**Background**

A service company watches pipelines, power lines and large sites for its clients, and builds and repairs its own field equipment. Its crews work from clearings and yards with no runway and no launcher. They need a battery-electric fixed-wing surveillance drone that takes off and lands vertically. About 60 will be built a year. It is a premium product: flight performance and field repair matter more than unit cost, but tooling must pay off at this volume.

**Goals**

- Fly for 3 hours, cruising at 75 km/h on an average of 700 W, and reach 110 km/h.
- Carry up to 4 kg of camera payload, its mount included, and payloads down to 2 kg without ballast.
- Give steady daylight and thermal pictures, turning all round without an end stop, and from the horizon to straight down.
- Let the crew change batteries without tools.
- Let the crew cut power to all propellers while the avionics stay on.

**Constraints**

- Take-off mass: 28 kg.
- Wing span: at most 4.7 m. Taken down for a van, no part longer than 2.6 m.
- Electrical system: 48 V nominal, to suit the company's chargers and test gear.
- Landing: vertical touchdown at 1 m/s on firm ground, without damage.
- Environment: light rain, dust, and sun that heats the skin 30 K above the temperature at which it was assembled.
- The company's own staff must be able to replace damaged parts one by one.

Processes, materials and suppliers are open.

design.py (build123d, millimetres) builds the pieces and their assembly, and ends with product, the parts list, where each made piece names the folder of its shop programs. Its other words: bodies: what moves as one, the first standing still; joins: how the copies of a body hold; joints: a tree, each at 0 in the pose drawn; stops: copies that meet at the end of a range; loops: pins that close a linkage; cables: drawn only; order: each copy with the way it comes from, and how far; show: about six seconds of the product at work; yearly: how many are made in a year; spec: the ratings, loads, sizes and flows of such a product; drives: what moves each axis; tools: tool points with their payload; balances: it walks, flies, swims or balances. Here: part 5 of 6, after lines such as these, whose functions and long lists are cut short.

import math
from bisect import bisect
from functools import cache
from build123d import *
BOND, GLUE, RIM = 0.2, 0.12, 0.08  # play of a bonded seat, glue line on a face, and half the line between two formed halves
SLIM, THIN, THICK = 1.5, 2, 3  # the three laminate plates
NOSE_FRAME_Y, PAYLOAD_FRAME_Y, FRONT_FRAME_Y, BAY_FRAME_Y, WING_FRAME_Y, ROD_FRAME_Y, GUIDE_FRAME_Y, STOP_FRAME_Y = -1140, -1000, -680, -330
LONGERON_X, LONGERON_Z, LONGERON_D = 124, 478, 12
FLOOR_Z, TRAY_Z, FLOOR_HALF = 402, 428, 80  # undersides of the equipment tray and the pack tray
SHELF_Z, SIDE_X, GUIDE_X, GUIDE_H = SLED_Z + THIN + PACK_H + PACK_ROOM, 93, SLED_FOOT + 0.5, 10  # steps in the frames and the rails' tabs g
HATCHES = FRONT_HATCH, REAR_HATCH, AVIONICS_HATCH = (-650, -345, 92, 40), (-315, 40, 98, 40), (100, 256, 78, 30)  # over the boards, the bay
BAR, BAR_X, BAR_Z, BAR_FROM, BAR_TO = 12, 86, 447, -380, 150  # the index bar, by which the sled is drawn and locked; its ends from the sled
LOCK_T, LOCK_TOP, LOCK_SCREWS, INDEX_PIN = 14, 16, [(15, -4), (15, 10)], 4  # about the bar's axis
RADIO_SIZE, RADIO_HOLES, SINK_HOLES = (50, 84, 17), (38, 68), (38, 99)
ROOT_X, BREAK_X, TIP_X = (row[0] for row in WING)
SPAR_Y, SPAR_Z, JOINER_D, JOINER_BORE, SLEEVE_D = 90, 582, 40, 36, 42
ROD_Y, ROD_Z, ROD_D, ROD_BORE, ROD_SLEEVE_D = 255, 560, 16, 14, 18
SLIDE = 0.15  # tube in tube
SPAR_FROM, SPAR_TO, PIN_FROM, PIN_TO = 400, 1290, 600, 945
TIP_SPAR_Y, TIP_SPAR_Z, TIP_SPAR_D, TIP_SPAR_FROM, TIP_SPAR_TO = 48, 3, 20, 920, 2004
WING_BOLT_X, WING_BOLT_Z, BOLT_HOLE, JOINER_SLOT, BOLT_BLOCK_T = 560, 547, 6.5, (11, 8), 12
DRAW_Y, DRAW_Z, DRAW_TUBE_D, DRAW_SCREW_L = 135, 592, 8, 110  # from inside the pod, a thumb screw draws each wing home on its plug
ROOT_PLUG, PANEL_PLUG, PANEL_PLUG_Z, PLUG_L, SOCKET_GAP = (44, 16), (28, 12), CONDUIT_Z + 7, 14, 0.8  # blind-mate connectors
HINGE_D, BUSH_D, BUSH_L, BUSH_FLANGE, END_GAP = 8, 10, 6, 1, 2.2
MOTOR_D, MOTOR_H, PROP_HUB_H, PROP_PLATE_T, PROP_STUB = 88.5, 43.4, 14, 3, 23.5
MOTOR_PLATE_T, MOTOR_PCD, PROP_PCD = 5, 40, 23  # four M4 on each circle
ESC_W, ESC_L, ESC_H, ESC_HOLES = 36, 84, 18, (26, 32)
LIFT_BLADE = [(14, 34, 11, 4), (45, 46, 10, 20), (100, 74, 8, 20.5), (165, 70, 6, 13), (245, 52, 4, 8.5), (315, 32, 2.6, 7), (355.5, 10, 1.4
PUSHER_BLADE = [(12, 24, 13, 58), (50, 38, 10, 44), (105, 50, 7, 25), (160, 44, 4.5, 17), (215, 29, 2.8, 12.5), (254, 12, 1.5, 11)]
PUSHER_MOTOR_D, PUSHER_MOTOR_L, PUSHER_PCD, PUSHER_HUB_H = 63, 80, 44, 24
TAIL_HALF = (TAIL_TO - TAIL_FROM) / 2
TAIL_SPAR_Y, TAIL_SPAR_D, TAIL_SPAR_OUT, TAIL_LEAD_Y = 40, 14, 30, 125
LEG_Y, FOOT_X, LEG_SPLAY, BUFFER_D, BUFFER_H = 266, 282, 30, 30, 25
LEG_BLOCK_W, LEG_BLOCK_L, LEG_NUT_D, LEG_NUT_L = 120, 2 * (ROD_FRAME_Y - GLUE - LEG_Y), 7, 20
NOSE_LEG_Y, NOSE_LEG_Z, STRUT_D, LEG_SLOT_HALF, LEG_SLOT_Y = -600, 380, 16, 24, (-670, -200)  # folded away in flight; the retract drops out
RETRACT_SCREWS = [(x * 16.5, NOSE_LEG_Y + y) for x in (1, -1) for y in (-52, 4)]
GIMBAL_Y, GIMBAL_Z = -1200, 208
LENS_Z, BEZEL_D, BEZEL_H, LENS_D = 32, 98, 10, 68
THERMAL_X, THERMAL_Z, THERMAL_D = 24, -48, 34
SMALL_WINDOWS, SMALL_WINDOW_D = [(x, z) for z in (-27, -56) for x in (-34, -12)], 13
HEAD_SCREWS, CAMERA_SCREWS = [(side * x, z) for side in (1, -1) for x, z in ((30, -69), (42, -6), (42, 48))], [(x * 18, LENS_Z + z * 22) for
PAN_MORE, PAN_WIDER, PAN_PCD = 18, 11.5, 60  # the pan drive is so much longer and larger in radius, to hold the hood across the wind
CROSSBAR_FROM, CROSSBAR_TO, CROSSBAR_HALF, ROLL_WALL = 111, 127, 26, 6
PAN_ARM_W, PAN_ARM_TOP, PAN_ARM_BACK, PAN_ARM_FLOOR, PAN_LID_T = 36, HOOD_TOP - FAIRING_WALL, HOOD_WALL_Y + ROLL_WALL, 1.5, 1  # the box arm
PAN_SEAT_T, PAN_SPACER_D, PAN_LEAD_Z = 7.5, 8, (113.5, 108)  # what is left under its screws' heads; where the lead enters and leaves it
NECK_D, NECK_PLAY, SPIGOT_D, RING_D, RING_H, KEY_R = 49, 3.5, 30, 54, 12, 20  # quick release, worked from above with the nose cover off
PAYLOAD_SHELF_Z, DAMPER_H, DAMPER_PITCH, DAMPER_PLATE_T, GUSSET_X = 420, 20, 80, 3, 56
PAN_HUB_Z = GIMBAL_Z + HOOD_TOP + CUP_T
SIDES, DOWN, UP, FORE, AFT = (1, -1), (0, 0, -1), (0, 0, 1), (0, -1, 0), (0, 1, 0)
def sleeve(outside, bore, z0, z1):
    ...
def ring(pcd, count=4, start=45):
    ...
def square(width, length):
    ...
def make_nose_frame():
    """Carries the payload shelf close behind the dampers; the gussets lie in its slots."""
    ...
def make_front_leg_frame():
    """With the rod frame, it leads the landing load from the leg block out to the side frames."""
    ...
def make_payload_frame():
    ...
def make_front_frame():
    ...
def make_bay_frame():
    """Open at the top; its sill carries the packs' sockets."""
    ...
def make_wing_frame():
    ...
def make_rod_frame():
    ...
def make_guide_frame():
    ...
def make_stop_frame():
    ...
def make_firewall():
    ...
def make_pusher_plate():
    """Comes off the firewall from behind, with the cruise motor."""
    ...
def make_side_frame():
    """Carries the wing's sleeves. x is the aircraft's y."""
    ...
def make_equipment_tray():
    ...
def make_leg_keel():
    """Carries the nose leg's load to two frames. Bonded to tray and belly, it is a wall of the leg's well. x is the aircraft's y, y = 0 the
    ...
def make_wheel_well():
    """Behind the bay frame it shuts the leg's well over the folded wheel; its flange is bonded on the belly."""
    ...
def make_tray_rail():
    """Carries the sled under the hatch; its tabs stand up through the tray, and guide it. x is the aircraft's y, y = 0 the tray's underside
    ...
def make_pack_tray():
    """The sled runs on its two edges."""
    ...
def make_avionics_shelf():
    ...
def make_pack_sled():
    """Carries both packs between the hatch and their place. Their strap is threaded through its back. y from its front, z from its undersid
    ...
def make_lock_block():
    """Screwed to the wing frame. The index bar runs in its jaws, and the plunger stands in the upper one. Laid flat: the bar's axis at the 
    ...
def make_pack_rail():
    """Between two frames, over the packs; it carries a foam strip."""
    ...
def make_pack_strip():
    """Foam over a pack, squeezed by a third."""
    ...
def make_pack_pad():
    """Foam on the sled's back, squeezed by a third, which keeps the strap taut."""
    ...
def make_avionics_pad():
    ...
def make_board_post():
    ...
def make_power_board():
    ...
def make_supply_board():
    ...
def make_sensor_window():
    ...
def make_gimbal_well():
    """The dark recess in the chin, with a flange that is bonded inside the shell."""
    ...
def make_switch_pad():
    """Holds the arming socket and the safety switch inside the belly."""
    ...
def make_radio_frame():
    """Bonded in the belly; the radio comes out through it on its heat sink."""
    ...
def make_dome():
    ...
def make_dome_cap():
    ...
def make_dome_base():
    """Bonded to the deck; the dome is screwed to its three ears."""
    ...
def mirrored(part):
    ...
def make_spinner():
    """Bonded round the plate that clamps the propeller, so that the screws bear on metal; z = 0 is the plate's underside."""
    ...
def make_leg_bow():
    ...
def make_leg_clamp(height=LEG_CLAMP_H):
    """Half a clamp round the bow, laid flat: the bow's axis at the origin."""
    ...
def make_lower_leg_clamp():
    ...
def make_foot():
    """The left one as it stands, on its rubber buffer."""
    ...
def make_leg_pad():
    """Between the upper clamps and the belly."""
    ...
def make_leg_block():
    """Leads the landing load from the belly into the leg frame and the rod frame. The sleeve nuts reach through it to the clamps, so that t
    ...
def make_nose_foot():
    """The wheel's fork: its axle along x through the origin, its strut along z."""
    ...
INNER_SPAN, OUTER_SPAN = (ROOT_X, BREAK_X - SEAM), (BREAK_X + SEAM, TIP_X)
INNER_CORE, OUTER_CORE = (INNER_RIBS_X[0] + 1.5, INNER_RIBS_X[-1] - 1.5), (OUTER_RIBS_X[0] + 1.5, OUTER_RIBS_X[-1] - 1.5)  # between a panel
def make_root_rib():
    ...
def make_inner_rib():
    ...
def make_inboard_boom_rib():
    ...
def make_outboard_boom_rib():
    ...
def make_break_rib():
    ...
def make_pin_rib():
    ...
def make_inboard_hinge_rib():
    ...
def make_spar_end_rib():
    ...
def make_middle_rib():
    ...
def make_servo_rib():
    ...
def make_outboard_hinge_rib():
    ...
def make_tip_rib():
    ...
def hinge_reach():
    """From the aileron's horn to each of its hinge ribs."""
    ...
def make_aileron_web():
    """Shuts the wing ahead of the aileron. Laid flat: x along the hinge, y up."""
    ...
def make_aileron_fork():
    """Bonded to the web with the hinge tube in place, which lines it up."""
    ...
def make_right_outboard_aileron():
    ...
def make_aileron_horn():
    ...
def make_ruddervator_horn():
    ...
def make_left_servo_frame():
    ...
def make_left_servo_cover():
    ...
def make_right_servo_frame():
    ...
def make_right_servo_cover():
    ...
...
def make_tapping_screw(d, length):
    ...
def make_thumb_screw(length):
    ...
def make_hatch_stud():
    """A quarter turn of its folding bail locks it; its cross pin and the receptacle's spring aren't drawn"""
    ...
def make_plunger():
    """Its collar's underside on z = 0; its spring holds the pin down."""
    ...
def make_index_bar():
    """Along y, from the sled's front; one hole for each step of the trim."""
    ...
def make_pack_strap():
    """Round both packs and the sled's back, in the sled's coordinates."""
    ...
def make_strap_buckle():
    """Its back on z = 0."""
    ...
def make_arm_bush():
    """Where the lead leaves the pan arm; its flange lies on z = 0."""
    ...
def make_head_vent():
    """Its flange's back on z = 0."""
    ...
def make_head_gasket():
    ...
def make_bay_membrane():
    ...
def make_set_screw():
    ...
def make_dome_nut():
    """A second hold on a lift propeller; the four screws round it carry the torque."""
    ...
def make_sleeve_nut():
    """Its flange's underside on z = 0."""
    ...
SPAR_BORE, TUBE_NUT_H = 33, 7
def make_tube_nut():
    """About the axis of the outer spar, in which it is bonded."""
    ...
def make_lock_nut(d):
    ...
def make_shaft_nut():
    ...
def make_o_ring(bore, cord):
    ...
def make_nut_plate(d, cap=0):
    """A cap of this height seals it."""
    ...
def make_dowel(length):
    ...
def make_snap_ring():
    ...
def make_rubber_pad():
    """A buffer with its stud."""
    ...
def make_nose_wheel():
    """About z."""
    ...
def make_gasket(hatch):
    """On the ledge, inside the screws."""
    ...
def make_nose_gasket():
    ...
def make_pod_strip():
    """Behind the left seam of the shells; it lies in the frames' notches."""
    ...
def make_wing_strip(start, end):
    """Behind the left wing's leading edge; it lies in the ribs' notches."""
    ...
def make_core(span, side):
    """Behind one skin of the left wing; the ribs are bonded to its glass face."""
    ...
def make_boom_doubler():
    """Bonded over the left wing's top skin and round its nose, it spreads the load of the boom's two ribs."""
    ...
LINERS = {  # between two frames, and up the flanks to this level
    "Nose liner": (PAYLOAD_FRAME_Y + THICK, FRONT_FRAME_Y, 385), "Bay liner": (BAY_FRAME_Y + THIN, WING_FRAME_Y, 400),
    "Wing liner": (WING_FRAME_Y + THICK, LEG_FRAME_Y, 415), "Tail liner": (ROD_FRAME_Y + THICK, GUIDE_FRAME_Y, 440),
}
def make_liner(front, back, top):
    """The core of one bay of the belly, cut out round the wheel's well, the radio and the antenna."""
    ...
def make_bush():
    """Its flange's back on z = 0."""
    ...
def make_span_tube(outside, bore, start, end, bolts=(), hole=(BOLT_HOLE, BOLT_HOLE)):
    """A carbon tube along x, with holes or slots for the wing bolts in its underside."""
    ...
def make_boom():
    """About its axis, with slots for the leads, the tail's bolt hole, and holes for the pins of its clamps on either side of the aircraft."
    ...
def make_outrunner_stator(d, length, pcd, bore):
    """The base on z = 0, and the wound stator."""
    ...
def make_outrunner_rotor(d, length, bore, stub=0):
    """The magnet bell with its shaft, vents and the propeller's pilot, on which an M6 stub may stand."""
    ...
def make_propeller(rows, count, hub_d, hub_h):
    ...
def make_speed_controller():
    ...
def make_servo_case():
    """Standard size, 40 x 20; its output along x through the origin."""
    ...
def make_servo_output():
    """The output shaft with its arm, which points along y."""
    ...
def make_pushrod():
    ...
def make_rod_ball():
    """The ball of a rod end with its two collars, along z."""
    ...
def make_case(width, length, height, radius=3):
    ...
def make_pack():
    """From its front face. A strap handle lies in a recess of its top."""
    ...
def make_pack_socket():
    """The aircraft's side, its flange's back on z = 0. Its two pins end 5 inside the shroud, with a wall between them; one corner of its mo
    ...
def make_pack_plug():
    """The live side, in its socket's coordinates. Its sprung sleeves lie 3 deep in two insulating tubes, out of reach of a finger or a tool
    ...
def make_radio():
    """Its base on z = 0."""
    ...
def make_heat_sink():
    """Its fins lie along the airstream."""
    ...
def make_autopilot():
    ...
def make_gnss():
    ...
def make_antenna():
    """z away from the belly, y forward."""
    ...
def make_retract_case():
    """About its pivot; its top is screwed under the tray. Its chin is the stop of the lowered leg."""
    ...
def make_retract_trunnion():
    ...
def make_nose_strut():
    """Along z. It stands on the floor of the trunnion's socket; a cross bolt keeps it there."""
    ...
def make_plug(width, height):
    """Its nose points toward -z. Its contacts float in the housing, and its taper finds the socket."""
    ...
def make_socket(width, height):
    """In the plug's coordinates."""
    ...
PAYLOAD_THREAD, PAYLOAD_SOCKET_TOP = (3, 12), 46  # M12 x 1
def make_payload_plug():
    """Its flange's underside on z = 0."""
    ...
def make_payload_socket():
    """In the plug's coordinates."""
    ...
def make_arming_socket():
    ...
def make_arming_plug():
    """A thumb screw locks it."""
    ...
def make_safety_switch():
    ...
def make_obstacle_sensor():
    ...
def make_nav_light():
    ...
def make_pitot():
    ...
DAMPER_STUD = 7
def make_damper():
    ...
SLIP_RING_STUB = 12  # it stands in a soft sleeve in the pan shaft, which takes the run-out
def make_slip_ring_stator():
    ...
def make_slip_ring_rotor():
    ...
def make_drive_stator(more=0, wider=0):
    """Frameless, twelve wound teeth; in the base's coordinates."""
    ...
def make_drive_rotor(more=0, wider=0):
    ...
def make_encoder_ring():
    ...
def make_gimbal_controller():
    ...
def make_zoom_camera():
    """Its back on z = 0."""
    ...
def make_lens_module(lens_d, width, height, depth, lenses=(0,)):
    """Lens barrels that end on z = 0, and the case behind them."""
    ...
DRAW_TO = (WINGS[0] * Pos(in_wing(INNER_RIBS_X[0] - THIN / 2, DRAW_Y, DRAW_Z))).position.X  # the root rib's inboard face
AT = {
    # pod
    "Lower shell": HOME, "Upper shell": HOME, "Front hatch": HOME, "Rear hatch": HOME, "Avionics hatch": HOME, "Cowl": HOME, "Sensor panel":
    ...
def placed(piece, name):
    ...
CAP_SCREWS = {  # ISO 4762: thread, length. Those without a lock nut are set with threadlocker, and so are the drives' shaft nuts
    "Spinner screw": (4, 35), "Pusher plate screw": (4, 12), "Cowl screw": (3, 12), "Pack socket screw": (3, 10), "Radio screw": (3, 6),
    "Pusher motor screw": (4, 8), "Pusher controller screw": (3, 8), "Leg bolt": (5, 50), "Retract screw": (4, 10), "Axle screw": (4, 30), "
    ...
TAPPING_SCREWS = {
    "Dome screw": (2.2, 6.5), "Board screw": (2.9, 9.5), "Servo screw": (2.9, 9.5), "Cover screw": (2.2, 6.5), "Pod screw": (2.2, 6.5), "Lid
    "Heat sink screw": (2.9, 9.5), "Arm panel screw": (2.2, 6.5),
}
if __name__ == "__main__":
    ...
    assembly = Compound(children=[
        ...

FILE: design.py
        *placed(make_right_outboard_aileron(), "Right outboard aileron"),  # Right outboard aileron
        *placed(make_ruddervator(), "Ruddervator"),  # Ruddervator
        *placed(make_tail_apex(), "Tail apex"),  # Tail apex
        *placed(make_left_tail_socket(), "Left tail socket"),  # Left tail socket
        *placed(make_right_tail_socket(), "Right tail socket"),  # Right tail socket
        *placed(make_left_servo_cover(), "Left servo cover"),  # Left servo cover
        *placed(make_right_servo_cover(), "Right servo cover"),  # Right servo cover
        *placed(make_tail_servo_cover(), "Tail servo cover"),  # Tail servo cover
        *placed(make_front_pod_top(), "Front pod top"),  # Front pod top
        *placed(make_front_pod_bottom(), "Front pod bottom"),  # Front pod bottom
        *placed(make_rear_pod_top(), "Rear pod top"),  # Rear pod top
        *placed(make_rear_pod_bottom(), "Rear pod bottom"),  # Rear pod bottom
        *placed(make_pylon(), "Pylon"),  # Pylon
        *placed(make_dome(), "Dome"),  # Dome
        *placed(make_dome_cap(), "Dome cap"),  # Dome cap
        *placed(make_foot(), "Foot"),  # Foot
        *placed(make_nose_foot(), "Nose foot"),  # Nose foot
        *placed(make_pitot_mast(), "Pitot mast"),  # Pitot mast
        *placed(make_head_front(), "Head front"),  # Head front
        *placed(make_arm_panel(), "Arm panel"),  # Arm panel
        *placed(make_yoke_bar(), "Yoke bar"),  # Yoke bar
        *placed(make_yoke_arm(), "Yoke arm"),  # Yoke arm
        *placed(make_arm_cover(), "Arm cover"),  # Arm cover
        *placed(make_spinner(), "Spinner"),  # Spinner
        *placed(make_leg_pad(), "Leg pad"),  # Leg pad
        *placed(make_hood(), "Hood"),  # Hood
        *placed(make_gimbal_well(), "Gimbal well"),  # Gimbal well
        *placed(make_pan_cup(), "Pan cup"),  # Pan cup
        *placed(make_switch_pad(), "Switch pad"),  # Switch pad
        *placed(make_dome_base(), "Dome base"),  # Dome base
        *placed(make_leg_block(), "Leg block"),  # Leg block
        *placed(make_pack_sled(), "Pack sled"),  # Pack sled
        *placed(make_wheel_well(), "Wheel well"),  # Wheel well
        *placed(make_pack_rail(), "Pack rail"),  # Pack rail
        *placed(make_radio_frame(), "Radio frame"),  # Radio frame
        *placed(make_aileron_fork(), "Aileron fork"),  # Aileron fork
        *placed(make_board_post(), "Board post"),  # Board post
        *placed(make_bolt_block(), "Bolt block"),  # Bolt block
        *placed(make_boom_bung(), "Boom bung"),  # Boom bung
        *placed(make_left_servo_frame(), "Left servo frame"),  # Left servo frame
        *placed(make_right_servo_frame(), "Right servo frame"),  # Right servo frame
        *placed(make_nose_frame(), "Nose frame"),  # Nose frame
        *placed(make_front_leg_frame(), "Front leg frame"),  # Front leg frame
        *placed(make_leg_keel(), "Leg keel"),  # Leg keel
        *placed(make_tray_rail(), "Tray rail"),  # Tray rail
        *placed(make_payload_frame(), "Payload frame"),  # Payload frame
        *placed(make_front_frame(), "Front frame"),  # Front frame
        *placed(make_bay_frame(), "Bay frame"),  # Bay frame
        *placed(make_wing_frame(), "Wing frame"),  # Wing frame
        *placed(make_rod_frame(), "Rod frame"),  # Rod frame
        *placed(make_guide_frame(), "Guide frame"),  # Guide frame
        *placed(make_stop_frame(), "Stop frame"),  # Stop frame
        *placed(make_firewall(), "Firewall"),  # Firewall
        *placed(make_side_frame(), "Side frame"),  # Side frame
        *placed(make_equipment_tray(), "Equipment tray"),  # Equipment tray
        *placed(make_pack_tray(), "Pack tray"),  # Pack tray
        *placed(make_avionics_shelf(), "Avionics shelf"),  # Avionics shelf
        *placed(make_payload_shelf(), "Payload shelf"),  # Payload shelf
        *placed(make_payload_gusset(), "Payload gusset"),  # Payload gusset
        *placed(make_root_rib(), "Root rib"),  # Root rib
        *placed(make_inner_rib(), "Inner rib"),  # Inner rib
        *placed(make_inboard_boom_rib(), "Inboard boom rib"),  # Inboard boom rib
        *placed(make_outboard_boom_rib(), "Outboard boom rib"),  # Outboard boom rib
        *placed(make_break_rib(), "Break rib"),  # Break rib
        *placed(make_pin_rib(), "Pin rib"),  # Pin rib
        *placed(make_inboard_hinge_rib(), "Inboard hinge rib"),  # Inboard hinge rib
        *placed(make_spar_end_rib(), "Spar end rib"),  # Spar end rib
        *placed(make_middle_rib(), "Middle rib"),  # Middle rib
        *placed(make_servo_rib(), "Servo rib"),  # Servo rib
        *placed(make_outboard_hinge_rib(), "Outboard hinge rib"),  # Outboard hinge rib
        *placed(make_tip_rib(), "Tip rib"),  # Tip rib
        *placed(make_aileron_web(), "Aileron web"),  # Aileron web
        *placed(make_aileron_horn(), "Aileron horn"),  # Aileron horn
        *placed(make_ruddervator_horn(), "Ruddervator horn"),  # Ruddervator horn
        *placed(make_controller_plate(), "Controller plate"),  # Controller plate
        *placed(make_hood_lid(), "Hood lid"),  # Hood lid
        *placed(make_clamp(), "Clamp"),  # Clamp
        *placed(make_leg_clamp(), "Leg clamp"),  # Leg clamp
        *placed(make_lower_leg_clamp(), "Lower leg clamp"),  # Lower leg clamp
        *placed(make_saddle(), "Saddle"),  # Saddle
        *placed(make_motor_plate(), "Motor plate"),  # Motor plate
        *placed(make_propeller_plate(), "Propeller plate"),  # Propeller plate
        *placed(make_pusher_plate(), "Pusher plate"),  # Pusher plate
        *placed(make_damper_plate(), "Damper plate"),  # Damper plate
        *placed(make_head_lid(), "Head lid"),  # Head lid
        *placed(make_pan_arm(), "Pan arm"),  # Pan arm
        *placed(make_pan_arm_lid(), "Pan arm lid"),  # Pan arm lid
        *placed(make_lock_block(), "Lock block"),  # Lock block
        *placed(make_gimbal_ring(), "Gimbal ring"),  # Gimbal ring
        *placed(make_gimbal_neck(), "Gimbal neck"),  # Gimbal neck
        *placed(make_drive_base(), "Drive base"),  # Drive base
        *placed(make_drive_hub(), "Drive hub"),  # Drive hub
        *placed(make_bearing_spacer(), "Bearing spacer"),  # Bearing spacer
        *placed(make_long_drive_base(), "Long drive base"),  # Long drive base
        *placed(make_long_drive_hub(), "Long drive hub"),  # Long drive hub
        *placed(make_roll_drive_base(), "Roll drive base"),  # Roll drive base
        *placed(make_roll_drive_hub(), "Roll drive hub"),  # Roll drive hub
        *placed(make_long_bearing_spacer(), "Long bearing spacer"),  # Long bearing spacer
        *placed(make_inner_spacer(), "Inner spacer"),  # Inner spacer
        *placed(make_long_inner_spacer(), "Long inner spacer"),  # Long inner spacer
        *placed(make_idler_spacer(), "Idler spacer"),  # Idler spacer
        *placed(make_lens_bezel(), "Lens bezel"),  # Lens bezel
        *placed(make_leg_bow(), "Leg bow"),  # Leg bow
        *placed(make_sensor_window(), "Sensor window"),  # Sensor window
        *placed(disc(LENS_D, WINDOW_T), "Main window"),  # Main window
        *placed(disc(SMALL_WINDOW_D, WINDOW_T), "Small window"),  # Small window
        *placed(make_pack_pad(), "Pack pad"),  # Pack pad
        *placed(make_pack_strip(), "Pack strip"),  # Pack strip
        *placed(make_avionics_pad(), "Avionics pad"),  # Avionics pad
        *placed(make_power_board(), "Power board"),  # Power board
        *placed(make_supply_board(), "Supply board"),  # Supply board
        *placed(sleeve(LONGERON_D, LONGERON_D - 2, 0, ROD_FRAME_Y - PAYLOAD_FRAME_Y + 11), "Longeron"),  # Longeron
        *placed(make_span_tube(JOINER_D, JOINER_BORE, -720, 720, (WING_BOLT_X, -WING_BOLT_X), JOINER_SLOT), "Joiner"),  # Joiner
        *placed(make_span_tube(SLEEVE_D, JOINER_D + SLIDE, -189.8, 189.8), "Pod sleeve"),  # Pod sleeve
        *placed(make_span_tube(SLEEVE_D, JOINER_D + SLIDE, ROOT_X, 719.5, (WING_BOLT_X,)), "Wing sleeve"),  # Wing sleeve
        *placed(make_span_tube(JOINER_BORE - SLIDE, SPAR_BORE, SPAR_FROM, SPAR_TO, (WING_BOLT_X,)), "Outer spar"),  # Outer spar
        *placed(make_span_tube(ROD_D, ROD_BORE, -722, 722), "Rear rod"),  # Rear rod
        *placed(make_span_tube(ROD_SLEEVE_D, ROD_D + SLIDE, -189, 189), "Pod rod sleeve"),  # Pod rod sleeve
        *placed(make_span_tube(ROD_SLEEVE_D, ROD_D + SLIDE, ROOT_X + 0.2, 720.5), "Wing rod sleeve"),  # Wing rod sleeve
        *placed(make_span_tube(ROD_BORE - SLIDE, 11, PIN_FROM, PIN_TO), "Rear pin"),  # Rear pin
        *placed(make_span_tube(TIP_SPAR_D, TIP_SPAR_D - 2, TIP_SPAR_FROM, TIP_SPAR_TO), "Tip spar"),  # Tip spar
        *placed(make_span_tube(TAIL_SPAR_D, TAIL_SPAR_D - 2, -TAIL_HALF - TAIL_SPAR_OUT, TAIL_HALF + TAIL_SPAR_OUT), "Tail spar"),  # Tail spar
        *placed(make_span_tube(HINGE_D, HINGE_D - 2, -hinge_reach() - 5, hinge_reach() + 5), "Aileron tube"),  # Aileron tube
        *placed(make_span_tube(HINGE_D, HINGE_D - 2, -TAIL_HALF - 6, TAIL_HALF + 6), "Ruddervator tube"),  # Ruddervator tube
        *placed(make_nose_strut(), "Nose strut"),  # Nose strut
        *placed(make_index_bar(), "Index bar"),  # Index bar
        *placed(sleeve(DRAW_TUBE_D, DRAW_TUBE_D - 2, 0, round(DRAW_TO - SIDE_X - THICK - 0.1, 1)), "Draw tube"),  # Draw tube
        *placed(make_boom(), "Boom"),  # Boom
        *placed(make_core(INNER_CORE, 1), "Left inner top core"),  # Left inner top core
        *placed(make_core(INNER_CORE, -1), "Left inner bottom core"),  # Left inner bottom core
        *placed(make_core(OUTER_CORE, 1), "Left outer top core"),  # Left outer top core
        *placed(make_core(OUTER_CORE, -1), "Left outer bottom core"),  # Left outer bottom core
        *placed(mirrored(make_core(INNER_CORE, 1)), "Right inner top core"),  # Right inner top core
        *placed(mirrored(make_core(INNER_CORE, -1)), "Right inner bottom core"),  # Right inner bottom core
        *placed(mirrored(make_core(OUTER_CORE, 1)), "Right outer top core"),  # Right outer top core
        *placed(mirrored(make_core(OUTER_CORE, -1)), "Right outer bottom core"),  # Right outer bottom core
        *placed(make_boom_doubler(), "Left boom doubler"),  # Left boom doubler
        *placed(mirrored(make_boom_doubler()), "Right boom doubler"),  # Right boom doubler

        *placed(make_liner(*LINERS["Nose liner"]), "Nose liner"),  # Nose liner
        *placed(make_liner(*LINERS["Bay liner"]), "Bay liner"),  # Bay liner
        *placed(make_liner(*LINERS["Wing liner"]), "Wing liner"),  # Wing liner
        *placed(make_liner(*LINERS["Tail liner"]), "Tail liner"),  # Tail liner
        *placed(make_pod_strip(), "Left pod strip"),  # Left pod strip
        *placed(mirrored(make_pod_strip()), "Right pod strip"),  # Right pod strip
        *placed(make_wing_strip(*INNER_SPAN), "Left inner strip"),  # Left inner strip
        *placed(mirrored(make_wing_strip(*INNER_SPAN)), "Right inner strip"),  # Right inner strip
        *placed(make_wing_strip(OUTER_SPAN[0], TIP_SPAR_TO), "Left outer strip"),  # Left outer strip
        *placed(mirrored(make_wing_strip(OUTER_SPAN[0], TIP_SPAR_TO)), "Right outer strip"),  # Right outer strip
        *placed(make_nose_gasket(), "Nose gasket"),  # Nose gasket
        *placed(make_gasket(FRONT_HATCH), "Front gasket"),  # Front gasket
        *placed(make_gasket(REAR_HATCH), "Rear gasket"),  # Rear gasket
        *placed(make_gasket(AVIONICS_HATCH), "Avionics gasket"),  # Avionics gasket
        *placed(make_head_gasket(), "Head gasket"),  # Head gasket
        *placed(make_head_vent(), "Head vent"),  # Head vent
        *placed(make_bay_membrane(), "Bay membrane"),  # Bay membrane
        *placed(sleeve(SHAFT_BORE + 0.8, 2, 0, 8), "Lead seal"),  # Lead seal
        *placed(make_arm_bush(), "Arm bush"),  # Arm bush
        *placed(disc(6.8, 6), "Arm plug"),  # Arm plug
        *placed(make_outrunner_stator(MOTOR_D, MOTOR_H, MOTOR_PCD, 15), "Lift stator"),  # Lift stator
        *placed(make_outrunner_rotor(MOTOR_D, MOTOR_H, 15, PROP_STUB), "Lift rotor"),  # Lift rotor
        *placed(make_outrunner_stator(PUSHER_MOTOR_D, PUSHER_MOTOR_L, PUSHER_PCD, 10), "Pusher stator"),  # Pusher stator
        *placed(make_outrunner_rotor(PUSHER_MOTOR_D, PUSHER_MOTOR_L, 10), "Pusher rotor"),  # Pusher rotor
        *placed(mirrored(make_propeller(LIFT_BLADE, 2, 56, PROP_HUB_H)), "Clockwise propeller"),  # Clockwise propeller
        *placed(make_propeller(LIFT_BLADE, 2, 56, PROP_HUB_H), "Anticlockwise propeller"),  # Anticlockwise propeller
        *placed(make_propeller(PUSHER_BLADE, 3, 54, PUSHER_HUB_H), "Pusher propeller"),  # Pusher propeller
        *placed(make_speed_controller(), "Speed controller"),  # Speed controller
        *placed(make_servo_case(), "Servo case"),  # Servo case
        *placed(make_servo_output(), "Servo output"),  # Servo output
        *placed(make_pushrod(), "Pushrod"),  # Pushrod
        *placed(make_rod_ball(), "Rod ball"),  # Rod ball
        *placed(make_bush(), "Hinge bush"),  # Hinge bush
        *placed(make_pack(), "Pack"),  # Pack
        *placed(make_pack_socket(), "Pack socket"),  # Pack socket
        *placed(make_pack_plug(), "Pack plug"),  # Pack plug
        *placed(make_pack_strap(), "Pack strap"),  # Pack strap
        *placed(make_strap_buckle(), "Strap buckle"),  # Strap buckle
        *placed(make_plunger(), "Index plunger"),  # Index plunger
        *placed(make_autopilot(), "Autopilot"),  # Autopilot
        *placed(make_radio(), "Radio"),  # Radio
        *placed(make_heat_sink(), "Heat sink"),  # Heat sink
        *placed(make_gnss(), "Satellite receiver"),  # Satellite receiver
        *placed(make_antenna(), "Antenna"),  # Antenna
        *placed(make_arming_socket(), "Arming socket"),  # Arming socket
        *placed(make_arming_plug(), "Arming plug"),  # Arming plug
        *placed(make_safety_switch(), "Safety switch"),  # Safety switch
        *placed(make_obstacle_sensor(), "Obstacle sensor"),  # Obstacle sensor
        *placed(make_plug(*ROOT_PLUG), "Wing plug"),  # Wing plug
        *placed(make_socket(*ROOT_PLUG), "Wing socket"),  # Wing socket
        *placed(make_plug(*PANEL_PLUG), "Panel plug"),  # Panel plug
        *placed(make_socket(*PANEL_PLUG), "Panel socket"),  # Panel socket
        *placed(make_payload_plug(), "Payload plug"),  # Payload plug
        *placed(make_payload_socket(), "Payload socket"),  # Payload socket
        *placed(make_o_ring(SPIGOT_D, 1.5), "O-ring"),  # O-ring
        *placed(make_nav_light(), "Red light"),  # Red light
        *placed(make_nav_light(), "Green light"),  # Green light
        *placed(make_pitot(), "Pitot"),  # Pitot
        *placed(make_retract_case(), "Retract case"),  # Retract case
        *placed(make_retract_trunnion(), "Retract trunnion"),  # Retract trunnion
        *placed(make_nose_wheel(), "Nose wheel"),  # Nose wheel
        *placed(make_rubber_pad(), "Foot pad"),  # Foot pad
        *placed(make_damper(), "Damper"),  # Damper
        *placed(sleeve(3.3, 2.7, -ROLL_WALL - 1, FLANGE_T), "Lead sleeve"),  # Lead sleeve
        *placed(make_slip_ring_stator(), "Slip ring stator"),  # Slip ring stator
        *placed(make_slip_ring_rotor(), "Slip ring rotor"),  # Slip ring rotor
        *placed(sleeve(SHAFT_BORE + 0.1, 4.9, SLIP_RING_AT - SLIP_RING_STUB + 1, -SHAFT_END), "Slip ring sleeve"),  # Slip ring sleeve
        *placed(make_drive_stator(), "Drive stator"),  # Drive stator
        *placed(make_drive_rotor(), "Drive rotor"),  # Drive rotor
        *placed(make_drive_stator(PAN_MORE, PAN_WIDER), "Long drive stator"),  # Long drive stator
        *placed(make_drive_rotor(PAN_MORE, PAN_WIDER), "Long drive rotor"),  # Long drive rotor
        *placed(sleeve(28, 18, -2, 0), "Encoder head"),  # Encoder head
        *placed(make_encoder_ring(), "Encoder ring"),  # Encoder ring
        *placed(sleeve(19, 13, 0, BEARING_W), "Bearing outer"),  # Bearing outer
        *placed(sleeve(12.9, 10, 0, BEARING_W), "Bearing inner"),  # Bearing inner
        *placed(make_snap_ring(), "Snap ring"),  # Snap ring
        *placed(make_shaft_nut(), "Shaft nut"),  # Shaft nut
        *placed(make_dowel(8), "Key pin"),  # Key pin
        *placed(make_dowel(8), "Yoke pin"),  # Yoke pin
        *placed(make_dowel(6), "Boom pin"),  # Boom pin
        *placed(make_gimbal_controller(), "Gimbal controller"),  # Gimbal controller
        *placed(make_zoom_camera(), "Zoom camera"),  # Zoom camera
        *placed(make_case(20, 16, 4, 2), "Inertial unit"),  # Inertial unit
        *placed(make_case(*PROCESSOR_SIZE), "Video processor"),  # Video processor
        *placed(disc(THERMAL_D, WINDOW_T), "Thermal window"),  # Thermal window
        *placed(make_lens_module(THERMAL_D - 4, 24, 24, 22), "Thermal camera"),  # Thermal camera
        *placed(make_lens_module(SMALL_WINDOW_D - 3, 16, 16, 12), "Wide camera"),  # Wide camera
        *placed(make_lens_module(SMALL_WINDOW_D - 3, 14, 14, 18), "Illuminator"),  # Illuminator
        *placed(make_lens_module(SMALL_WINDOW_D - 3, 36, 16, 34, (-11, 11)), "Rangefinder"),  # Rangefinder
        *placed(make_nut_plate(3, 2), "Hatch nut plate"),  # Hatch nut plate
        *placed(make_nut_plate(3), "Cowl nut plate"),  # Cowl nut plate
        *placed(make_nut_plate(3.2, 3), "Stud receptacle"),  # Stud receptacle
        *placed(make_hatch_stud(), "Hatch stud"),  # Hatch stud
        *placed(make_nut_plate(4), "Draw nut plate"),  # Draw nut plate
        *placed(make_nut_plate(4), "Pusher nut plate"),  # Pusher nut plate
        *placed(make_nut_plate(4), "Damper nut plate"),  # Damper nut plate
        *placed(make_thumb_screw(DRAW_SCREW_L), "Draw screw"),  # Draw screw
        *placed(make_thumb_screw(20), "Arming screw"),  # Arming screw
        *placed(sleeve(PAN_SPACER_D, 3.2, 0, PAN_HUB_Z - GIMBAL_Z - PAN_ARM_TOP), "Pan spacer"),  # Pan spacer
        *placed(make_set_screw(), "Slip ring screw"),  # Slip ring screw
        *placed(make_tube_nut(), "Wing bolt insert"),  # Wing bolt insert
        *placed(sleeve(7, 6, -10, 0), "Foot insert"),  # Foot insert
        *placed(sleeve(4, 3, -6, 0), "Yoke insert"),  # Yoke insert
        *placed(sleeve(4, 3, -6, 0), "Head insert"),  # Head insert
        *placed(make_sleeve_nut(), "Leg nut"),  # Leg nut
        *placed(make_lock_nut(4), "Tail nut"),  # Tail nut
        *placed(make_lock_nut(3), "Rod nut"),  # Rod nut
        *placed(make_lock_nut(4), "Axle nut"),  # Axle nut
        *placed(make_lock_nut(3), "Pack socket nut"),  # Pack socket nut
        *placed(make_lock_nut(3), "Strut nut"),  # Strut nut
        *placed(make_dome_nut(), "Propeller nut"),  # Propeller nut
        *placed(make_button_screw(8), "Hatch screw"),  # Hatch screw
        *placed(make_cap_screw(*CAP_SCREWS["Spinner screw"]), "Spinner screw"),  # Spinner screw
        *placed(make_cap_screw(*CAP_SCREWS["Pusher plate screw"]), "Pusher plate screw"),  # Pusher plate screw
        *placed(make_cap_screw(*CAP_SCREWS["Cowl screw"]), "Cowl screw"),  # Cowl screw
        *placed(make_cap_screw(*CAP_SCREWS["Pusher motor screw"]), "Pusher motor screw"),  # Pusher motor screw
        *placed(make_cap_screw(*CAP_SCREWS["Pusher controller screw"]), "Pusher controller screw"),  # Pusher controller screw
        *placed(make_cap_screw(*CAP_SCREWS["Leg bolt"]), "Leg bolt"),  # Leg bolt
        *placed(make_cap_screw(*CAP_SCREWS["Retract screw"]), "Retract screw"),  # Retract screw
        *placed(make_cap_screw(*CAP_SCREWS["Wing bolt"]), "Wing bolt"),  # Wing bolt
        *placed(make_cap_screw(*CAP_SCREWS["Tail bolt"]), "Tail bolt"),  # Tail bolt
        *placed(make_cap_screw(*CAP_SCREWS["Rod screw"]), "Rod screw"),  # Rod screw
        *placed(make_cap_screw(*CAP_SCREWS["Saddle screw"]), "Saddle screw"),  # Saddle screw
        *placed(make_cap_screw(*CAP_SCREWS["Clamp screw"]), "Clamp screw"),  # Clamp screw
        *placed(make_cap_screw(*CAP_SCREWS["Controller screw"]), "Controller screw"),  # Controller screw
        *placed(make_cap_screw(*CAP_SCREWS["Motor screw"]), "Motor screw"),  # Motor screw
        *placed(make_cap_screw(*CAP_SCREWS["Propeller screw"]), "Propeller screw"),  # Propeller screw
        *placed(make_cap_screw(*CAP_SCREWS["Damper screw"]), "Damper screw"),  # Damper screw
        *placed(make_cap_screw(*CAP_SCREWS["Idler screw"]), "Idler screw"),  # Idler screw
        *placed(make_cap_screw(*CAP_SCREWS["Axle screw"]), "Axle screw"),  # Axle screw
        *placed(make_cap_screw(*CAP_SCREWS["Pack socket screw"]), "Pack socket screw"),  # Pack socket screw
        *placed(make_cap_screw(*CAP_SCREWS["Radio screw"]), "Radio screw"),  # Radio screw
        *placed(make_cap_screw(*CAP_SCREWS["Base screw"]), "Base screw"),  # Base screw
        *placed(make_cap_screw(*CAP_SCREWS["Arm cover screw"]), "Arm cover screw"),  # Arm cover screw
        *placed(make_cap_screw(*CAP_SCREWS["Pan hub screw"]), "Pan hub screw"),  # Pan hub screw
        *placed(make_cap_screw(*CAP_SCREWS["Hub screw"]), "Hub screw"),  # Hub screw
        *placed(make_cap_screw(*CAP_SCREWS["Yoke screw"]), "Yoke screw"),  # Yoke screw
        *placed(make_cap_screw(*CAP_SCREWS["Head screw"]), "Head screw"),  # Head screw
        *placed(make_cap_screw(*CAP_SCREWS["Camera screw"]), "Camera screw"),  # Camera screw
        *placed(make_cap_screw(*CAP_SCREWS["Roll screw"]), "Roll screw"),  # Roll screw
        *placed(make_cap_screw(*CAP_SCREWS["Lock screw"]), "Lock screw"),  # Lock screw
        *placed(make_cap_screw(*CAP_SCREWS["Strut bolt"]), "Strut bolt"),  # Strut bolt
        *placed(make_tapping_screw(*TAPPING_SCREWS["Dome screw"]), "Dome screw"),  # Dome screw
        *placed(make_tapping_screw(*TAPPING_SCREWS["Board screw"]), "Board screw"),  # Board screw
        *placed(make_tapping_screw(*TAPPING_SCREWS["Servo screw"]), "Servo screw"),  # Servo screw
        *placed(make_tapping_screw(*TAPPING_SCREWS["Cover screw"]), "Cover screw"),  # Cover screw
        *placed(make_tapping_screw(*TAPPING_SCREWS["Pod screw"]), "Pod screw"),  # Pod screw
        *placed(make_tapping_screw(*TAPPING_SCREWS["Lid screw"]), "Lid screw"),  # Lid screw
        *placed(make_tapping_screw(*TAPPING_SCREWS["Gimbal board screw"]), "Gimbal board screw"),  # Gimbal board screw
        *placed(make_tapping_screw(*TAPPING_SCREWS["Heat sink screw"]), "Heat sink screw"),  # Heat sink screw
        *placed(make_tapping_screw(*TAPPING_SCREWS["Arm panel screw"]), "Arm panel screw"),  # Arm panel screw
    ])


# ---------------------------------------------------------------- the product

GREY, DARK, BLACK = "#7a7f8a paint", "#3a3d44 paint", "#1c1d20 plastic"
CARBON, DARK_METAL = "#202124 plastic", "#26272b paint"


def made(material, finish, *names, **more):
    return {name: {"folder": name.lower().replace(" ", "_"), "material": material, "finish": finish, **more} for name in names}


def bought(what, grams, finish, *names, **more):
    return {name: {"bought": what, "grams": grams, "finish": finish, **more} for name in names}


def carbon_tube(name, what, grams):
    return bought(f"carbon fibre tube {what}, cut and drilled to order", grams, CARBON, name, material="carbon fibre")


def thread(d, start, end, male=False, pitch=None):
    return {"male": male, "d": d, "pitch": pitch or {3: 0.5, 4: 0.7, 5: 0.8, 6: 1}[d], "from": start, "to": end}


def tapped_holes(d, points, z0, z1):
    return [thread(d, [x, y, z0], [x, y, z1]) for x, y in points]


LIFT_MOTOR = "brushless outrunner motor 88.5 x 43.4, 170 rpm/V, 48 V 5200 W peak, with Hall sensor"
PUSHER_MOTOR = "brushless outrunner motor 63 x 80, 190 rpm/V, 48 V 2300 W"
SERVO = "sealed brushless servo 40 x 20, 8 V 2.5 A, steel gears 300:1, with arm"
PUSHROD_SET, RETRACT = "M3 pushrod with two ball links, 70 between centres", "electric retract actuator 8 V 1 A, self-locking screw, with end switches and a steel stop"
SLIP_RING, DRIVE_MOTOR, ENCODER = "capsule slip ring 22 mm in an aluminium case, 12 ways 3 A", "frameless gimbal motor 47 x 16, 48 V 15 W", "absolute magnetic ring encoder 28 mm, 5 V 14 bit"
PAN_MOTOR, PACK_STRAP = "frameless gimbal motor 70 x 34, 48 V 100 W peak", "25 mm polyester lashing strap with an aluminium cam buckle, 2 kN"
CORE_SHEET, CORE_FINISH = "rigid PMI foam sheet 4, 32 kg/m3, faced on one side with glass, 180 g/m2 in all, warm-formed and cut to order", "#e6e2d3 plastic"

PIECES = {
    **made("PC", GREY, "Lower shell", "Upper shell", "Left inner top skin", "Left inner bottom skin", "Left outer top skin", "Left outer bottom skin", "Right inner top skin",
           "Right inner bottom skin", "Right outer top skin", "Right outer bottom skin"),
    **made("PA12", GREY, "Front hatch", "Rear hatch", "Avionics hatch", "Nose sill", "Nose cover", "Vent cover", "Radio frame", "Aileron fork", "Short tail shell", "Long tail shell", "Cowl", "Sensor panel", "Left front fillet", "Left rear fillet", "Right front fillet",
           "Right rear fillet", "Left winglet", "Right winglet", "Left inboard aileron", "Left outboard aileron", "Right inboard aileron", "Right outboard aileron", "Ruddervator", "Tail apex",
           "Left tail socket", "Right tail socket", "Left servo cover", "Right servo cover", "Tail servo cover", "Front pod top", "Front pod bottom", "Rear pod top", "Rear pod bottom", "Pylon"),
    **made("PA12", DARK, "Dome", "Dome cap", "Foot", "Nose foot", "Pitot mast", "Head front", "Yoke bar", "Yoke arm", "Arm cover", "Spinner", "Leg pad", "Hood", "Hood lid"),
    **made("PA12", BLACK, "Gimbal well", "Pan cup", "Switch pad", "Dome base", "Leg block", "Pack sled", "Wheel well", "Arm panel", "Pack rail", "Board post", "Boom bung", "Left servo frame", "Right servo frame"),
    **made("phenolic laminate", CARBON, "Nose frame", "Front leg frame", "Leg keel", "Tray rail", "Payload frame", "Front frame", "Bay frame", "Wing frame", "Rod frame",
           "Guide frame", "Stop frame", "Firewall", "Side frame", "Equipment tray", "Pack tray", "Avionics shelf", "Payload shelf", "Payload gusset", "Root rib", "Inner rib", "Inboard boom rib",
           "Outboard boom rib", "Break rib", "Pin rib", "Inboard hinge rib", "Spar end rib", "Middle rib", "Servo rib", "Outboard hinge rib", "Tip rib", "Aileron web", "Aileron horn", "Ruddervator horn",
           "Controller plate"),
    **made("aluminium 6061-T6", "black anodised aluminium", "Clamp", "Saddle", "Motor plate", "Propeller plate", "Leg clamp", "Lower leg clamp", "Bolt block", "Lock block", "Pan arm", "Pan arm lid", "Head lid"),
    **made("aluminium 6061-T6", "aluminium", "Pusher plate", "Damper plate", "Idler spacer", "Lens bezel"),
    **made("aluminium 6061-T6", "aluminium", "Drive base", "Drive hub", "Bearing spacer", "Long drive base", "Long drive hub", "Roll drive base", "Roll drive hub", "Long bearing spacer", "Inner spacer", "Long inner spacer"),
    **made("aluminium 6061-T6", "black anodised aluminium", "Gimbal ring", threads=[thread(SPIGOT_D, [0, 0, GROOVE_H], [0, 0, RING_H], pitch=1.5)]),
    **made("aluminium 6061-T6", "black anodised aluminium", "Gimbal neck", threads=[thread(SPIGOT_D, [0, 0, NECK_TOP], [0, 0, NECK_TOP - RING_H], True, 1.5)]),
    **made("aluminium 6061-T6", DARK, "Leg bow"),
    **made("acrylic", "clear", "Sensor window"),
    **made("foam", "black foam", "Pack pad", "Pack strip", "Avionics pad"),
    **made("FR4", "green", "Power board", "Supply board"),
    **carbon_tube("Longeron", "12 x 10", 70), **carbon_tube("Joiner", "40 x 36", 530), **carbon_tube("Pod sleeve", "42 x 40.15", 70), **carbon_tube("Wing sleeve", "42 x 40.15", 98),
    **carbon_tube("Outer spar", "35.85 x 33", 212), **carbon_tube("Rear rod", "16 x 14", 105), **carbon_tube("Pod rod sleeve", "18 x 16.15", 29), **carbon_tube("Wing rod sleeve", "18 x 16.15", 41),
    **carbon_tube("Rear pin", "13.85 x 11", 30), **carbon_tube("Tip spar", "20 x 18", 100), **carbon_tube("Tail spar", "14 x 12", 42), **carbon_tube("Aileron tube", "8 x 6", 25),
    **carbon_tube("Ruddervator tube", "8 x 6", 21), **carbon_tube("Nose strut", "16 x 13", 34), **carbon_tube("Boom", "40 x 37", 312),
    **carbon_tube("Index bar", "12 x 12 x 1, square, woven", 34), **carbon_tube("Draw tube", "8 x 6", 3.2),
    **{name: piece for part, grams in (("inner top", 39), ("inner bottom", 38), ("outer top", 54), ("outer bottom", 52))
       for name, piece in bought(CORE_SHEET, grams, CORE_FINISH, f"Left {part} core", f"Right {part} core", material="foam").items()},
    **{name: piece for part, grams in zip(LINERS, (18, 19.5, 9.5, 11)) for name, piece in bought(CORE_SHEET, grams, CORE_FINISH, part, material="foam").items()},
    **bought("painted glass-fibre laminate strip 0.25, cut to order", 16, GREY, "Left boom doubler", "Right boom doubler", material="glass-fibre laminate", flexible=True),
    **bought("self-adhesive closed-cell EPDM foam gasket 1.5, cut to order", 0.4, "black foam", "Head gasket", material="foam"),
    **bought("push-in breather with a PTFE membrane, IP67, for a 4.2 hole", 0.3, "steel", "Head vent"),
    **bought("self-adhesive PTFE breather membrane 38", 0.3, "white plastic", "Bay membrane", flexible=True),
    **bought("silicone single-wire seal 6.8 x 8, for a 6 bore", 0.3, "#b0281e plastic", "Lead seal", material="silicone"),
    **bought("flanged insulating cable bush 5 x 8 x 4", 0.2, BLACK, "Arm bush", material="PA6"), **bought("silicone blanking plug 6.8 x 6, for a 6 bore", 0.3, BLACK, "Arm plug", material="silicone"),
    **bought(PACK_STRAP, 20, "black rubber", "Pack strap", material="webbing", flexible=True), **bought(PACK_STRAP, 22, "aluminium", "Strap buckle"),
    **bought("spring indexing plunger M6 with a 4 mm pin and a rest position", 9, "steel", "Index plunger", threads=[thread(6, [0, 0, 0], [0, 0, BAR / 2 + BOND - LOCK_TOP], True)]),
    **bought("quarter-turn fastener: a captive stud with a folding bail, and its sealed, bonded spring receptacle", 1.5, "steel", "Hatch stud", "Stud receptacle"),
    **bought("round aluminium spacer 8 x 3.2 x 28", 3.2, "aluminium", "Pan spacer", material="aluminium 6061-T6"),
    **{name: piece for part, grams in (("pod", 20), ("inner", 9), ("outer", 13))
       for name, piece in bought("glass-fibre laminate strip 0.25, cut to order", grams, "#c9c58e plastic", f"Left {part} strip", f"Right {part} strip", material="glass-fibre laminate", flexible=True).items()},
    **bought("self-adhesive closed-cell EPDM foam tape 5 x 1.5", 1, "black foam", "Nose gasket", "Front gasket", "Rear gasket", "Avionics gasket", material="foam"),
    **bought(LIFT_MOTOR, 360, DARK_METAL, "Lift stator", threads=tapped_holes(4, ring(MOTOR_PCD), 0, 6.5)),
    **bought(LIFT_MOTOR, 200, DARK_METAL, "Lift rotor", threads=tapped_holes(4, ring(PROP_PCD), MOTOR_H, MOTOR_H - 8.5) + [thread(6, [0, 0, MOTOR_H + PROP_STUB], [0, 0, MOTOR_H + PROP_HUB_H], True)]),
    **bought(PUSHER_MOTOR, 400, DARK_METAL, "Pusher stator", threads=tapped_holes(4, ring(PUSHER_PCD), 0, 6.5)),
    **bought(PUSHER_MOTOR, 260, DARK_METAL, "Pusher rotor", threads=tapped_holes(4, ring(PROP_PCD), PUSHER_MOTOR_L, PUSHER_MOTOR_L - 8.5)),
    **bought("carbon propeller 28 x 9.2 inch, clockwise", 95, CARBON, "Clockwise propeller"),
    **bought("carbon propeller 28 x 9.2 inch, anticlockwise", 95, CARBON, "Anticlockwise propeller"),
    **bought("carbon three-blade propeller 20 x 12 inch", 110, CARBON, "Pusher propeller"),
    **bought("potted speed controller 48 V 80 A, 120 A peak, with heat sink, brake and CAN", 105, DARK_METAL, "Speed controller", threads=tapped_holes(3, square(*ESC_HOLES), 0, 6)),
    **bought(SERVO, 64, DARK_METAL, "Servo case"), **bought(SERVO, 8, "aluminium", "Servo output"),
    **bought(PUSHROD_SET, 6, "steel", "Pushrod"), **bought(PUSHROD_SET, 1, "steel", "Rod ball"),
    **bought("flanged polyamide plain bush 8 x 10 x 7", 0.3, BLACK, "Hinge bush", material="PA6"),
    **bought("lithium-ion pack 12S 44.4 V 27 Ah with protection, thermistor, 150 A fuse, handle and leads", 4500, "#2d4f8a plastic", "Pack"),
    **bought("keyed two-pole panel inlet with shrouded 10 mm pins, 180 A, 350 A peak", 26, BLACK, "Pack socket"),
    **bought("keyed two-pole anti-spark battery plug with recessed, touch-proof 10 mm sleeves, 180 A, 350 A peak", 24, BLACK, "Pack plug"),
    **bought("triple-redundant flight controller 5 V 3 W", 75, "#d06a1c plastic", "Autopilot"),
    **bought("frequency-hopping data and video radio 12 V 8 W", 90, "aluminium", "Radio", threads=tapped_holes(3, square(*RADIO_HOLES), 0, 6)),
    **bought("finned aluminium heat sink 64 x 114 x 9, cut and drilled to order", 59, "black anodised aluminium", "Heat sink", material="aluminium 6063-T6"),
    **bought("RTK satellite receiver with antenna and compass 5 V 1 W", 60, "white plastic", "Satellite receiver"),
    **bought("blade antenna 2.4 GHz", 55, "#3a3a3e plastic", "Antenna"),
    **bought("anti-spark panel socket with 10 mm contacts, 180 A, 350 A peak", 32, BLACK, "Arming socket", threads=tapped_holes(4, [(0, 0)], 0, 9)),
    **bought("anti-spark arming loop plug with 10 mm contacts, 180 A, 350 A peak", 32, BLACK, "Arming plug"),
    **bought("sealed safety push switch with lamp 5 V", 4, "#b0281e plastic", "Safety switch"),
    **bought("laser obstacle sensor 5 V 0.6 W", 16, BLACK, "Obstacle sensor"),
    **bought("floating blind-mate wing connector plug, 2 mm of float, 4 x 60 A and 12 signal pins", 22, BLACK, "Wing plug"), **bought("blind-mate wing connector socket, 4 x 60 A and 12 signal pins", 22, BLACK, "Wing socket"),
    **bought("floating blind-mate connector plug, 9 ways 5 A", 4, BLACK, "Panel plug"), **bought("blind-mate connector socket, 9 ways 5 A", 4, BLACK, "Panel socket"),
    **bought("M12 Y-coded panel plug, 4 x 6 A and 4 network pins", 9, "steel", "Payload plug", threads=[thread(12, [0, 0, PAYLOAD_THREAD[1]], [0, 0, 2], True, 1)]),
    **bought("M12 Y-coded cable socket with coupling nut, 4 x 6 A and 4 network pins", 14, BLACK, "Payload socket", threads=[thread(12, *([0, 0, z] for z in PAYLOAD_THREAD), pitch=1)]),
    **bought("navigation light, red, 5 V 0.5 W", 3, "#c0281e plastic", "Red light"), **bought("navigation light, green, 5 V 0.5 W", 3, "#1e9a48 plastic", "Green light"),
    **bought("heated pitot probe with its own pressure sensor 12 V 5 W", 18, DARK_METAL, "Pitot"),
    **bought(RETRACT, 150, DARK_METAL, "Retract case", threads=tapped_holes(4, [(x, y - NOSE_LEG_Y) for x, y in RETRACT_SCREWS], FLOOR_Z - NOSE_LEG_Z, FLOOR_Z - NOSE_LEG_Z - 10)),
    **bought(RETRACT, 40, "aluminium", "Retract trunnion"), **bought("wheel 56 x 17 with a foam tyre and a 4 mm bore", 14, BLACK, "Nose wheel"),
    **bought("rubber buffer 30 x 25 with M6 x 10 stud, 170 N/mm", 30, "black rubber", "Foot pad", threads=[thread(6, [0, 0, BUFFER_H + 10], [0, 0, BUFFER_H], True)]),
    **bought("rubber mount 16 x 20, 55 Shore A, M4 stud and M4 inside", 7, "black rubber", "Damper", threads=[thread(4, [0, 0, -DAMPER_STUD], [0, 0, 0], True), *tapped_holes(4, [(0, 0)], DAMPER_H, DAMPER_H - 6)]),
    **bought("silicone tube 5 x 6, cut to length", 0.1, "clear", "Slip ring sleeve", material="silicone"),
    **bought("insulating cable bush 2.7 x 3.3 x 12", 0.1, BLACK, "Lead sleeve", material="PA6"),
    **bought(SLIP_RING, 16, "aluminium", "Slip ring stator"), **bought(SLIP_RING, 3, BLACK, "Slip ring rotor"),
    **bought(DRIVE_MOTOR, 58, "copper", "Drive stator"), **bought(DRIVE_MOTOR, 28, "blackened steel", "Drive rotor"),
    **bought(PAN_MOTOR, 310, "copper", "Long drive stator"), **bought(PAN_MOTOR, 105, "blackened steel", "Long drive rotor"),
    **bought(ENCODER, 2, "#1f6b3a plastic", "Encoder head"), **bought(ENCODER, 4, "steel", "Encoder ring"),
    **bought("snap ring for bores SB 19", 0.5, "steel", "Snap ring", material="spring steel", flexible=True),
    **bought("three-axis gimbal controller board 48 V 3 A, with 12 V and 5 V outputs", 22, "#1f6b3a plastic", "Gimbal controller"),
    **bought("30x zoom block camera 12 V 4 W", 255, BLACK, "Zoom camera", threads=tapped_holes(3, [(x, z - LENS_Z) for x, z in CAMERA_SCREWS], 0, 6)),
    **bought("inertial sensor module 5 V", 2, "#1f6b3a plastic", "Inertial unit"),
    **bought("video processor 12 V 4 W: three camera inputs, two serial ports, H.265 stream to the network", 24, "aluminium", "Video processor"),
    **bought("ground optical glass window 68 x 2, antireflection-coated", 18, "clear", "Main window", material="glass"),
    **bought("ground optical glass window 13 x 2, antireflection-coated", 0.7, "clear", "Small window", material="glass"),
    **bought("germanium window 34 x 2", 10, "#15161a plastic", "Thermal window"), **bought("thermal camera 640 x 512, 5 V 1 W", 45, BLACK, "Thermal camera"),
    **bought("wide-angle camera module 5 V 1 W", 8, BLACK, "Wide camera"), **bought("infrared laser illuminator 5 V 1 W", 10, BLACK, "Illuminator"),
    **bought("laser rangefinder 2 km, 5 V 2 W", 32, BLACK, "Rangefinder"),
    **bought("bonded nut plate M3", 1, "steel", "Cowl nut plate", threads=tapped_holes(3, [(0, 0)], 0, 5)),
    **bought("sealed bonded nut plate M3", 1.2, "steel", "Hatch nut plate", threads=tapped_holes(3, [(0, 0)], 0, 6)),
    **bought("bonded nut plate M5, curved for a 33 mm bore", 5, "steel", "Wing bolt insert", threads=tapped_holes(5, [(0, 0)], -SPAR_BORE / 2, TUBE_NUT_H - SPAR_BORE / 2)),
    **bought("self-locking domed cap nut DIN 986 M6, with nylon insert", 4, "zinc steel", "Propeller nut", threads=tapped_holes(6, [(0, 0)], 0, 8)),
    **bought("flanged sleeve nut M5, 7 x 20", 5.5, "steel", "Leg nut", threads=tapped_holes(5, [(0, 0)], -LEG_NUT_L, -5)),
    **bought("bonded nut plate M4", 2, "steel", "Pusher nut plate", "Damper nut plate", threads=tapped_holes(4, [(0, 0)], 0, 5)),
    **bought("self-locking floating bonded nut plate M4", 2, "steel", "Draw nut plate", threads=tapped_holes(4, [(0, 0)], 0, 5)),
    **bought("knurled thumb screw M4 x 110", 17, "steel", "Draw screw", threads=[thread(4, [0, 0, 20 - DRAW_SCREW_L], [0, 0, -DRAW_SCREW_L], True)]),
    **bought("knurled thumb screw DIN 464 M4 x 20", 9, "steel", "Arming screw", threads=[thread(4, [0, 0, 0], [0, 0, -20], True)]),
    **{name: {"bought": size} for size, names in {
        "BEARING 6800": ["Bearing outer", "Bearing inner"], "ISO4035 M10x0.75": ["Shaft nut"], "ISO2338 3x8": ["Key pin", "Yoke pin"], "ISO2338 3x6": ["Boom pin"], "ORING 30x1.5": ["O-ring"],
        "INSERT M6x10": ["Foot insert"], "INSERT M3x6": ["Yoke insert", "Head insert"], "ISO7380 M3x8": ["Hatch screw"], "ISO4026 M4x12": ["Slip ring screw"],
        "ISO10511 M4": ["Tail nut", "Axle nut"], "ISO10511 M3": ["Rod nut", "Pack socket nut", "Strut nut"]}.items() for name in names},
    **{name: {"bought": f"ISO4762 M{d}x{length}"} for name, (d, length) in CAP_SCREWS.items()},
    **{name: {"bought": f"TAPPING {d}x{length}"} for name, (d, length) in TAPPING_SCREWS.items()},
}


def copies(name, *numbers):
    """The copies of a piece: those with the given numbers, or all."""
    return [f"{name}-{k}" for k in numbers or range(1, len(AT[name]) + 1)]


def batch(name, k, size):
    """The k-th batch (from 0) of a piece's copies."""
    return copies(name, *range(k * size + 1, (k + 1) * size + 1))


def each(number, *names):
    return [f"{name}-{number}" for name in names]


def way_of(place, axis=UP):
    return [round(v, 5) for v in (place * Pos(axis)).position - place.position]


def point_of(place, *at):
    return [round(v, 3) for v in (place * Pos(*at or (0, 0, 0))).position]


def place_of(copy):
    name, number = copy.rsplit("-", 1)
    return AT[name][int(number) - 1]


def put(names, way=None, travel=30):
    names = [names] if isinstance(names, str) else names
    return [{"put": names, **({"from": list(way), "travel": travel} if way else {})}]


def fit(names, travel=20, axis=UP):
    """Each copy goes in along its own axis; those that share a way go in one step."""
    ways = {}
    for name in names:
        ways.setdefault(tuple(way_of(place_of(name), axis)), []).append(name)
    return [step for way, group in ways.items() for step in put(group, way, travel)]


def aside(name, steps, way, travel):
    return [{"group": name, "steps": steps}, *put("@" + name, way, travel)]


def glue(one, *others, how="glue"):
    return [[one, other, how] for other in others]


SIDE_NAMES, SURFACES, ROTOR_NAMES = ("Left", "Right"), ("left aileron", "right aileron", "left ruddervator", "right ruddervator"), ("front left rotor", "front right rotor", "rear left rotor", "rear right rotor")
PROPELLERS = ["Anticlockwise propeller-1", "Clockwise propeller-1", "Clockwise propeller-2", "Anticlockwise propeller-2"]
FLAPS = [each(k + 1, "Aileron horn", "Aileron tube") + each(1, f"{name} inboard aileron", f"{name} outboard aileron") for k, name in enumerate(SIDE_NAMES)]
FLAPS += [each(k + 1, "Ruddervator horn", "Ruddervator tube") + batch("Ruddervator", k, 2)[::-1] for k in range(2)]
BAYS = [each(1, f"{name} servo frame", f"{name} servo cover") for name in SIDE_NAMES] + [each(k, "Long tail shell", "Tail servo cover") for k in (1, 2)]
PUCK_HALVES = [each(k, f"{end} pod bottom", f"{end} pod top") for end in ("Front", "Rear") for k in (1, 2)]
FRAMES = each(1, "Payload frame", "Front frame", "Bay frame", "Wing frame", "Rod frame", "Guide frame", "Stop frame", "Firewall")


def of_drive(k, *names):
    """Pieces of the pan (0), roll or tilt drive or of the idler (3). The pan drive has the long ones, the roll drive its own base and hub and long spacers."""
    return [all_of(*(kind for kind in (f"Long {name.lower()}", f"Roll {name.lower()}", name) if kind in AT))[k] for name in names]


def drive_fixed(k):
    return of_drive(k, "Drive base", "Bearing spacer") + batch("Bearing outer", k, 2) + [f"Snap ring-{k + 1}"] + (of_drive(k, "Drive stator") + each(k + 1, "Encoder head", "Lead sleeve") if k < 3 else [])


def drive_turning(k):
    return of_drive(k, "Drive hub", "Inner spacer") + [f"Shaft nut-{k + 1}"] + batch("Bearing inner", k, 2) + (of_drive(k, "Drive rotor") + each(k + 1, "Encoder ring") if k < 3 else ["Idler spacer-1"]) + [f"Lead seal-{k - 1}"] * (k > 1)


def all_of(*names):
    return [copy for name in names for copy in copies(name)]


BODIES = {
    "airframe": ["Lower shell-1"],
    **{name: [f"Lift rotor-{k + 1}", PROPELLERS[k], *each(k + 1, "Propeller plate", "Propeller nut"), *batch("Propeller screw", k, 4)] for k, name in enumerate(ROTOR_NAMES)},
    "pusher": all_of("Pusher rotor", "Pusher propeller", "Spinner", "Spinner screw") + ["Propeller plate-5"],
    **{name: FLAPS[k] + each(2 * k + 2, "Rod ball", "Rod screw", "Rod nut") for k, name in enumerate(SURFACES)},
    **{name + " arm": [f"Servo output-{k + 1}", *each(2 * k + 1, "Rod ball", "Rod screw", "Rod nut")] for k, name in enumerate(SURFACES)},
    **{name + " pushrod": [f"Pushrod-{k + 1}"] for k, name in enumerate(SURFACES)},
    "nose leg": all_of("Retract trunnion", "Nose strut", "Strut bolt", "Strut nut", "Nose foot", "Axle screw", "Axle nut"),
    "nose wheel": ["Nose wheel-1"],
    "gimbal hood": drive_turning(0) + drive_fixed(1) + batch("Roll screw", 0, 4) + all_of(
        "Slip ring rotor", "Slip ring sleeve", "Pan cup", "Pan spacer", "Pan arm", "Pan arm lid", "Arm bush", "Arm plug", "Hood", "Hood lid", "Lid screw", "Pan hub screw", "Gimbal controller", "Gimbal board screw"),
    "gimbal yoke": drive_turning(1) + drive_fixed(2) + drive_fixed(3) + batch("Roll screw", 1, 4) + all_of(
        "Yoke bar", "Yoke arm", "Arm panel", "Arm panel screw", "Arm cover", "Arm cover screw", "Yoke insert", "Yoke pin", "Yoke screw"),
    "gimbal head": drive_turning(2) + drive_turning(3) + all_of(
        "Head front", "Head lid", "Head gasket", "Head vent", "Head insert", "Head screw", "Hub screw", "Idler screw", "Zoom camera", "Camera screw", "Inertial unit", "Video processor",
        "Lens bezel", "Main window", "Thermal window", "Thermal camera", "Small window", "Wide camera", "Illuminator", "Rangefinder"),
}

DECK_NUTS, NOSE_NUTS = copies("Hatch nut plate")[:-4] + copies("Stud receptacle"), copies("Hatch nut plate")[-4:]
PINNED_CLAMPS = copies("Clamp", 3, 8, 11, 16, 17, 19)
JOINS = [
    *glue("Lower shell-1", *FRAMES, *all_of("Nose frame", "Front leg frame", "Upper shell", "Nose sill", "Gimbal well", "Switch pad", "Leg block", "Sensor panel", "Radio frame", "Antenna", "Leg keel", "Wheel well", *LINERS)),
    *glue("Upper shell-1", *FRAMES, *DECK_NUTS, *all_of("Nose sill", "Front gasket", "Rear gasket", "Avionics gasket", "Bay membrane", "Dome base", "Left front fillet", "Left rear fillet", "Right front fillet", "Right rear fillet")),
    *glue("Nose sill-1", *NOSE_NUTS, "Nose gasket-1"), *glue("Bay frame-1", "Wheel well-1"), *(join for keel in copies("Leg keel") for join in glue(keel, "Front frame-1", "Bay frame-1")),
    *glue("Pack strap-1", *copies("Pack"), how="tie"),
    *(join for strip in all_of("Left pod strip", "Right pod strip") for join in glue(strip, *all_of("Lower shell", "Upper shell", "Nose sill"), *FRAMES[:-1])),
    *glue("Dome-1", "Dome cap-1"), *glue("Dome base-1", "Satellite receiver-1"),
    *(join for longeron in copies("Longeron") for join in glue(longeron, *FRAMES[:5])),
    *(join for frame in copies("Side frame") for join in glue(frame, *all_of("Wing frame", "Rod frame", "Avionics shelf", "Pod sleeve", "Pod rod sleeve"))),
    *glue("Equipment tray-1", *all_of("Front frame", "Bay frame", "Leg keel", "Board post")),
    *glue("Pack tray-1", *all_of("Bay frame", "Wing frame", "Front leg frame", "Rod frame", "Guide frame", "Stop frame", "Tray rail")),
    *(join for k in range(4) for join in glue(f"Pack rail-{k + 1}", *FRAMES[4 + k // 2:6 + k // 2], f"Pack strip-{k + 3}")), *glue("Avionics shelf-1", *copies("Pack strip", 1, 2)),
    *glue("Leg block-1", *all_of("Front leg frame", "Rod frame", "Leg nut")),
    *(join for frame in ("Nose frame-1", "Payload frame-1") for join in glue(frame, *all_of("Payload shelf", "Payload gusset"))), *glue("Payload shelf-1", *all_of("Payload gusset", "Damper nut plate")),
    *glue("Pack sled-1", "Pack pad-1", "Index bar-1"), *glue("Firewall-1", *all_of("Pusher nut plate", "Cowl nut plate")), *glue("Spinner-1", "Propeller plate-5"),
    *glue("Avionics pad-1", "Avionics shelf-1", "Autopilot-1"),
    *glue("Switch pad-1", "Arming socket-1", "Safety switch-1"),
    *glue("Nose strut-1", "Nose foot-1"), *glue("Pitot mast-1", "Left outer bottom skin-1", "Pitot-1"),
    *([clamp, dowel, "glue"] for clamp, dowel in zip(PINNED_CLAMPS, copies("Boom pin"))),
    *glue("Gimbal neck-1", "Key pin-1", "Payload plug-1"), *glue("Slip ring sleeve-1", "Long drive hub-1", "Slip ring rotor-1", how="press"), *glue("Yoke bar-1", *copies("Yoke pin")),
    *glue("Yoke bar-1", *copies("Yoke insert"), how="press"), *glue("Head front-1", *copies("Head insert"), how="press"),  # the knurled inserts are melted in

    *glue("Head front-1", *all_of("Head gasket", "Head vent", "Lens bezel", "Thermal window", "Thermal camera", "Small window", "Wide camera", "Illuminator", "Rangefinder")),
    *glue("Lens bezel-1", "Main window-1"), *glue("Head lid-1", "Inertial unit-1", "Video processor-1"), *glue("Pan arm-1", "Pan arm lid-1", "Arm bush-1", "Hood-1"),
    *([f"Drive hub-{k}", f"Lead seal-{k}", "press"] for k in (1, 2)), ["Pan arm-1", "Arm plug-1", "press"],
]
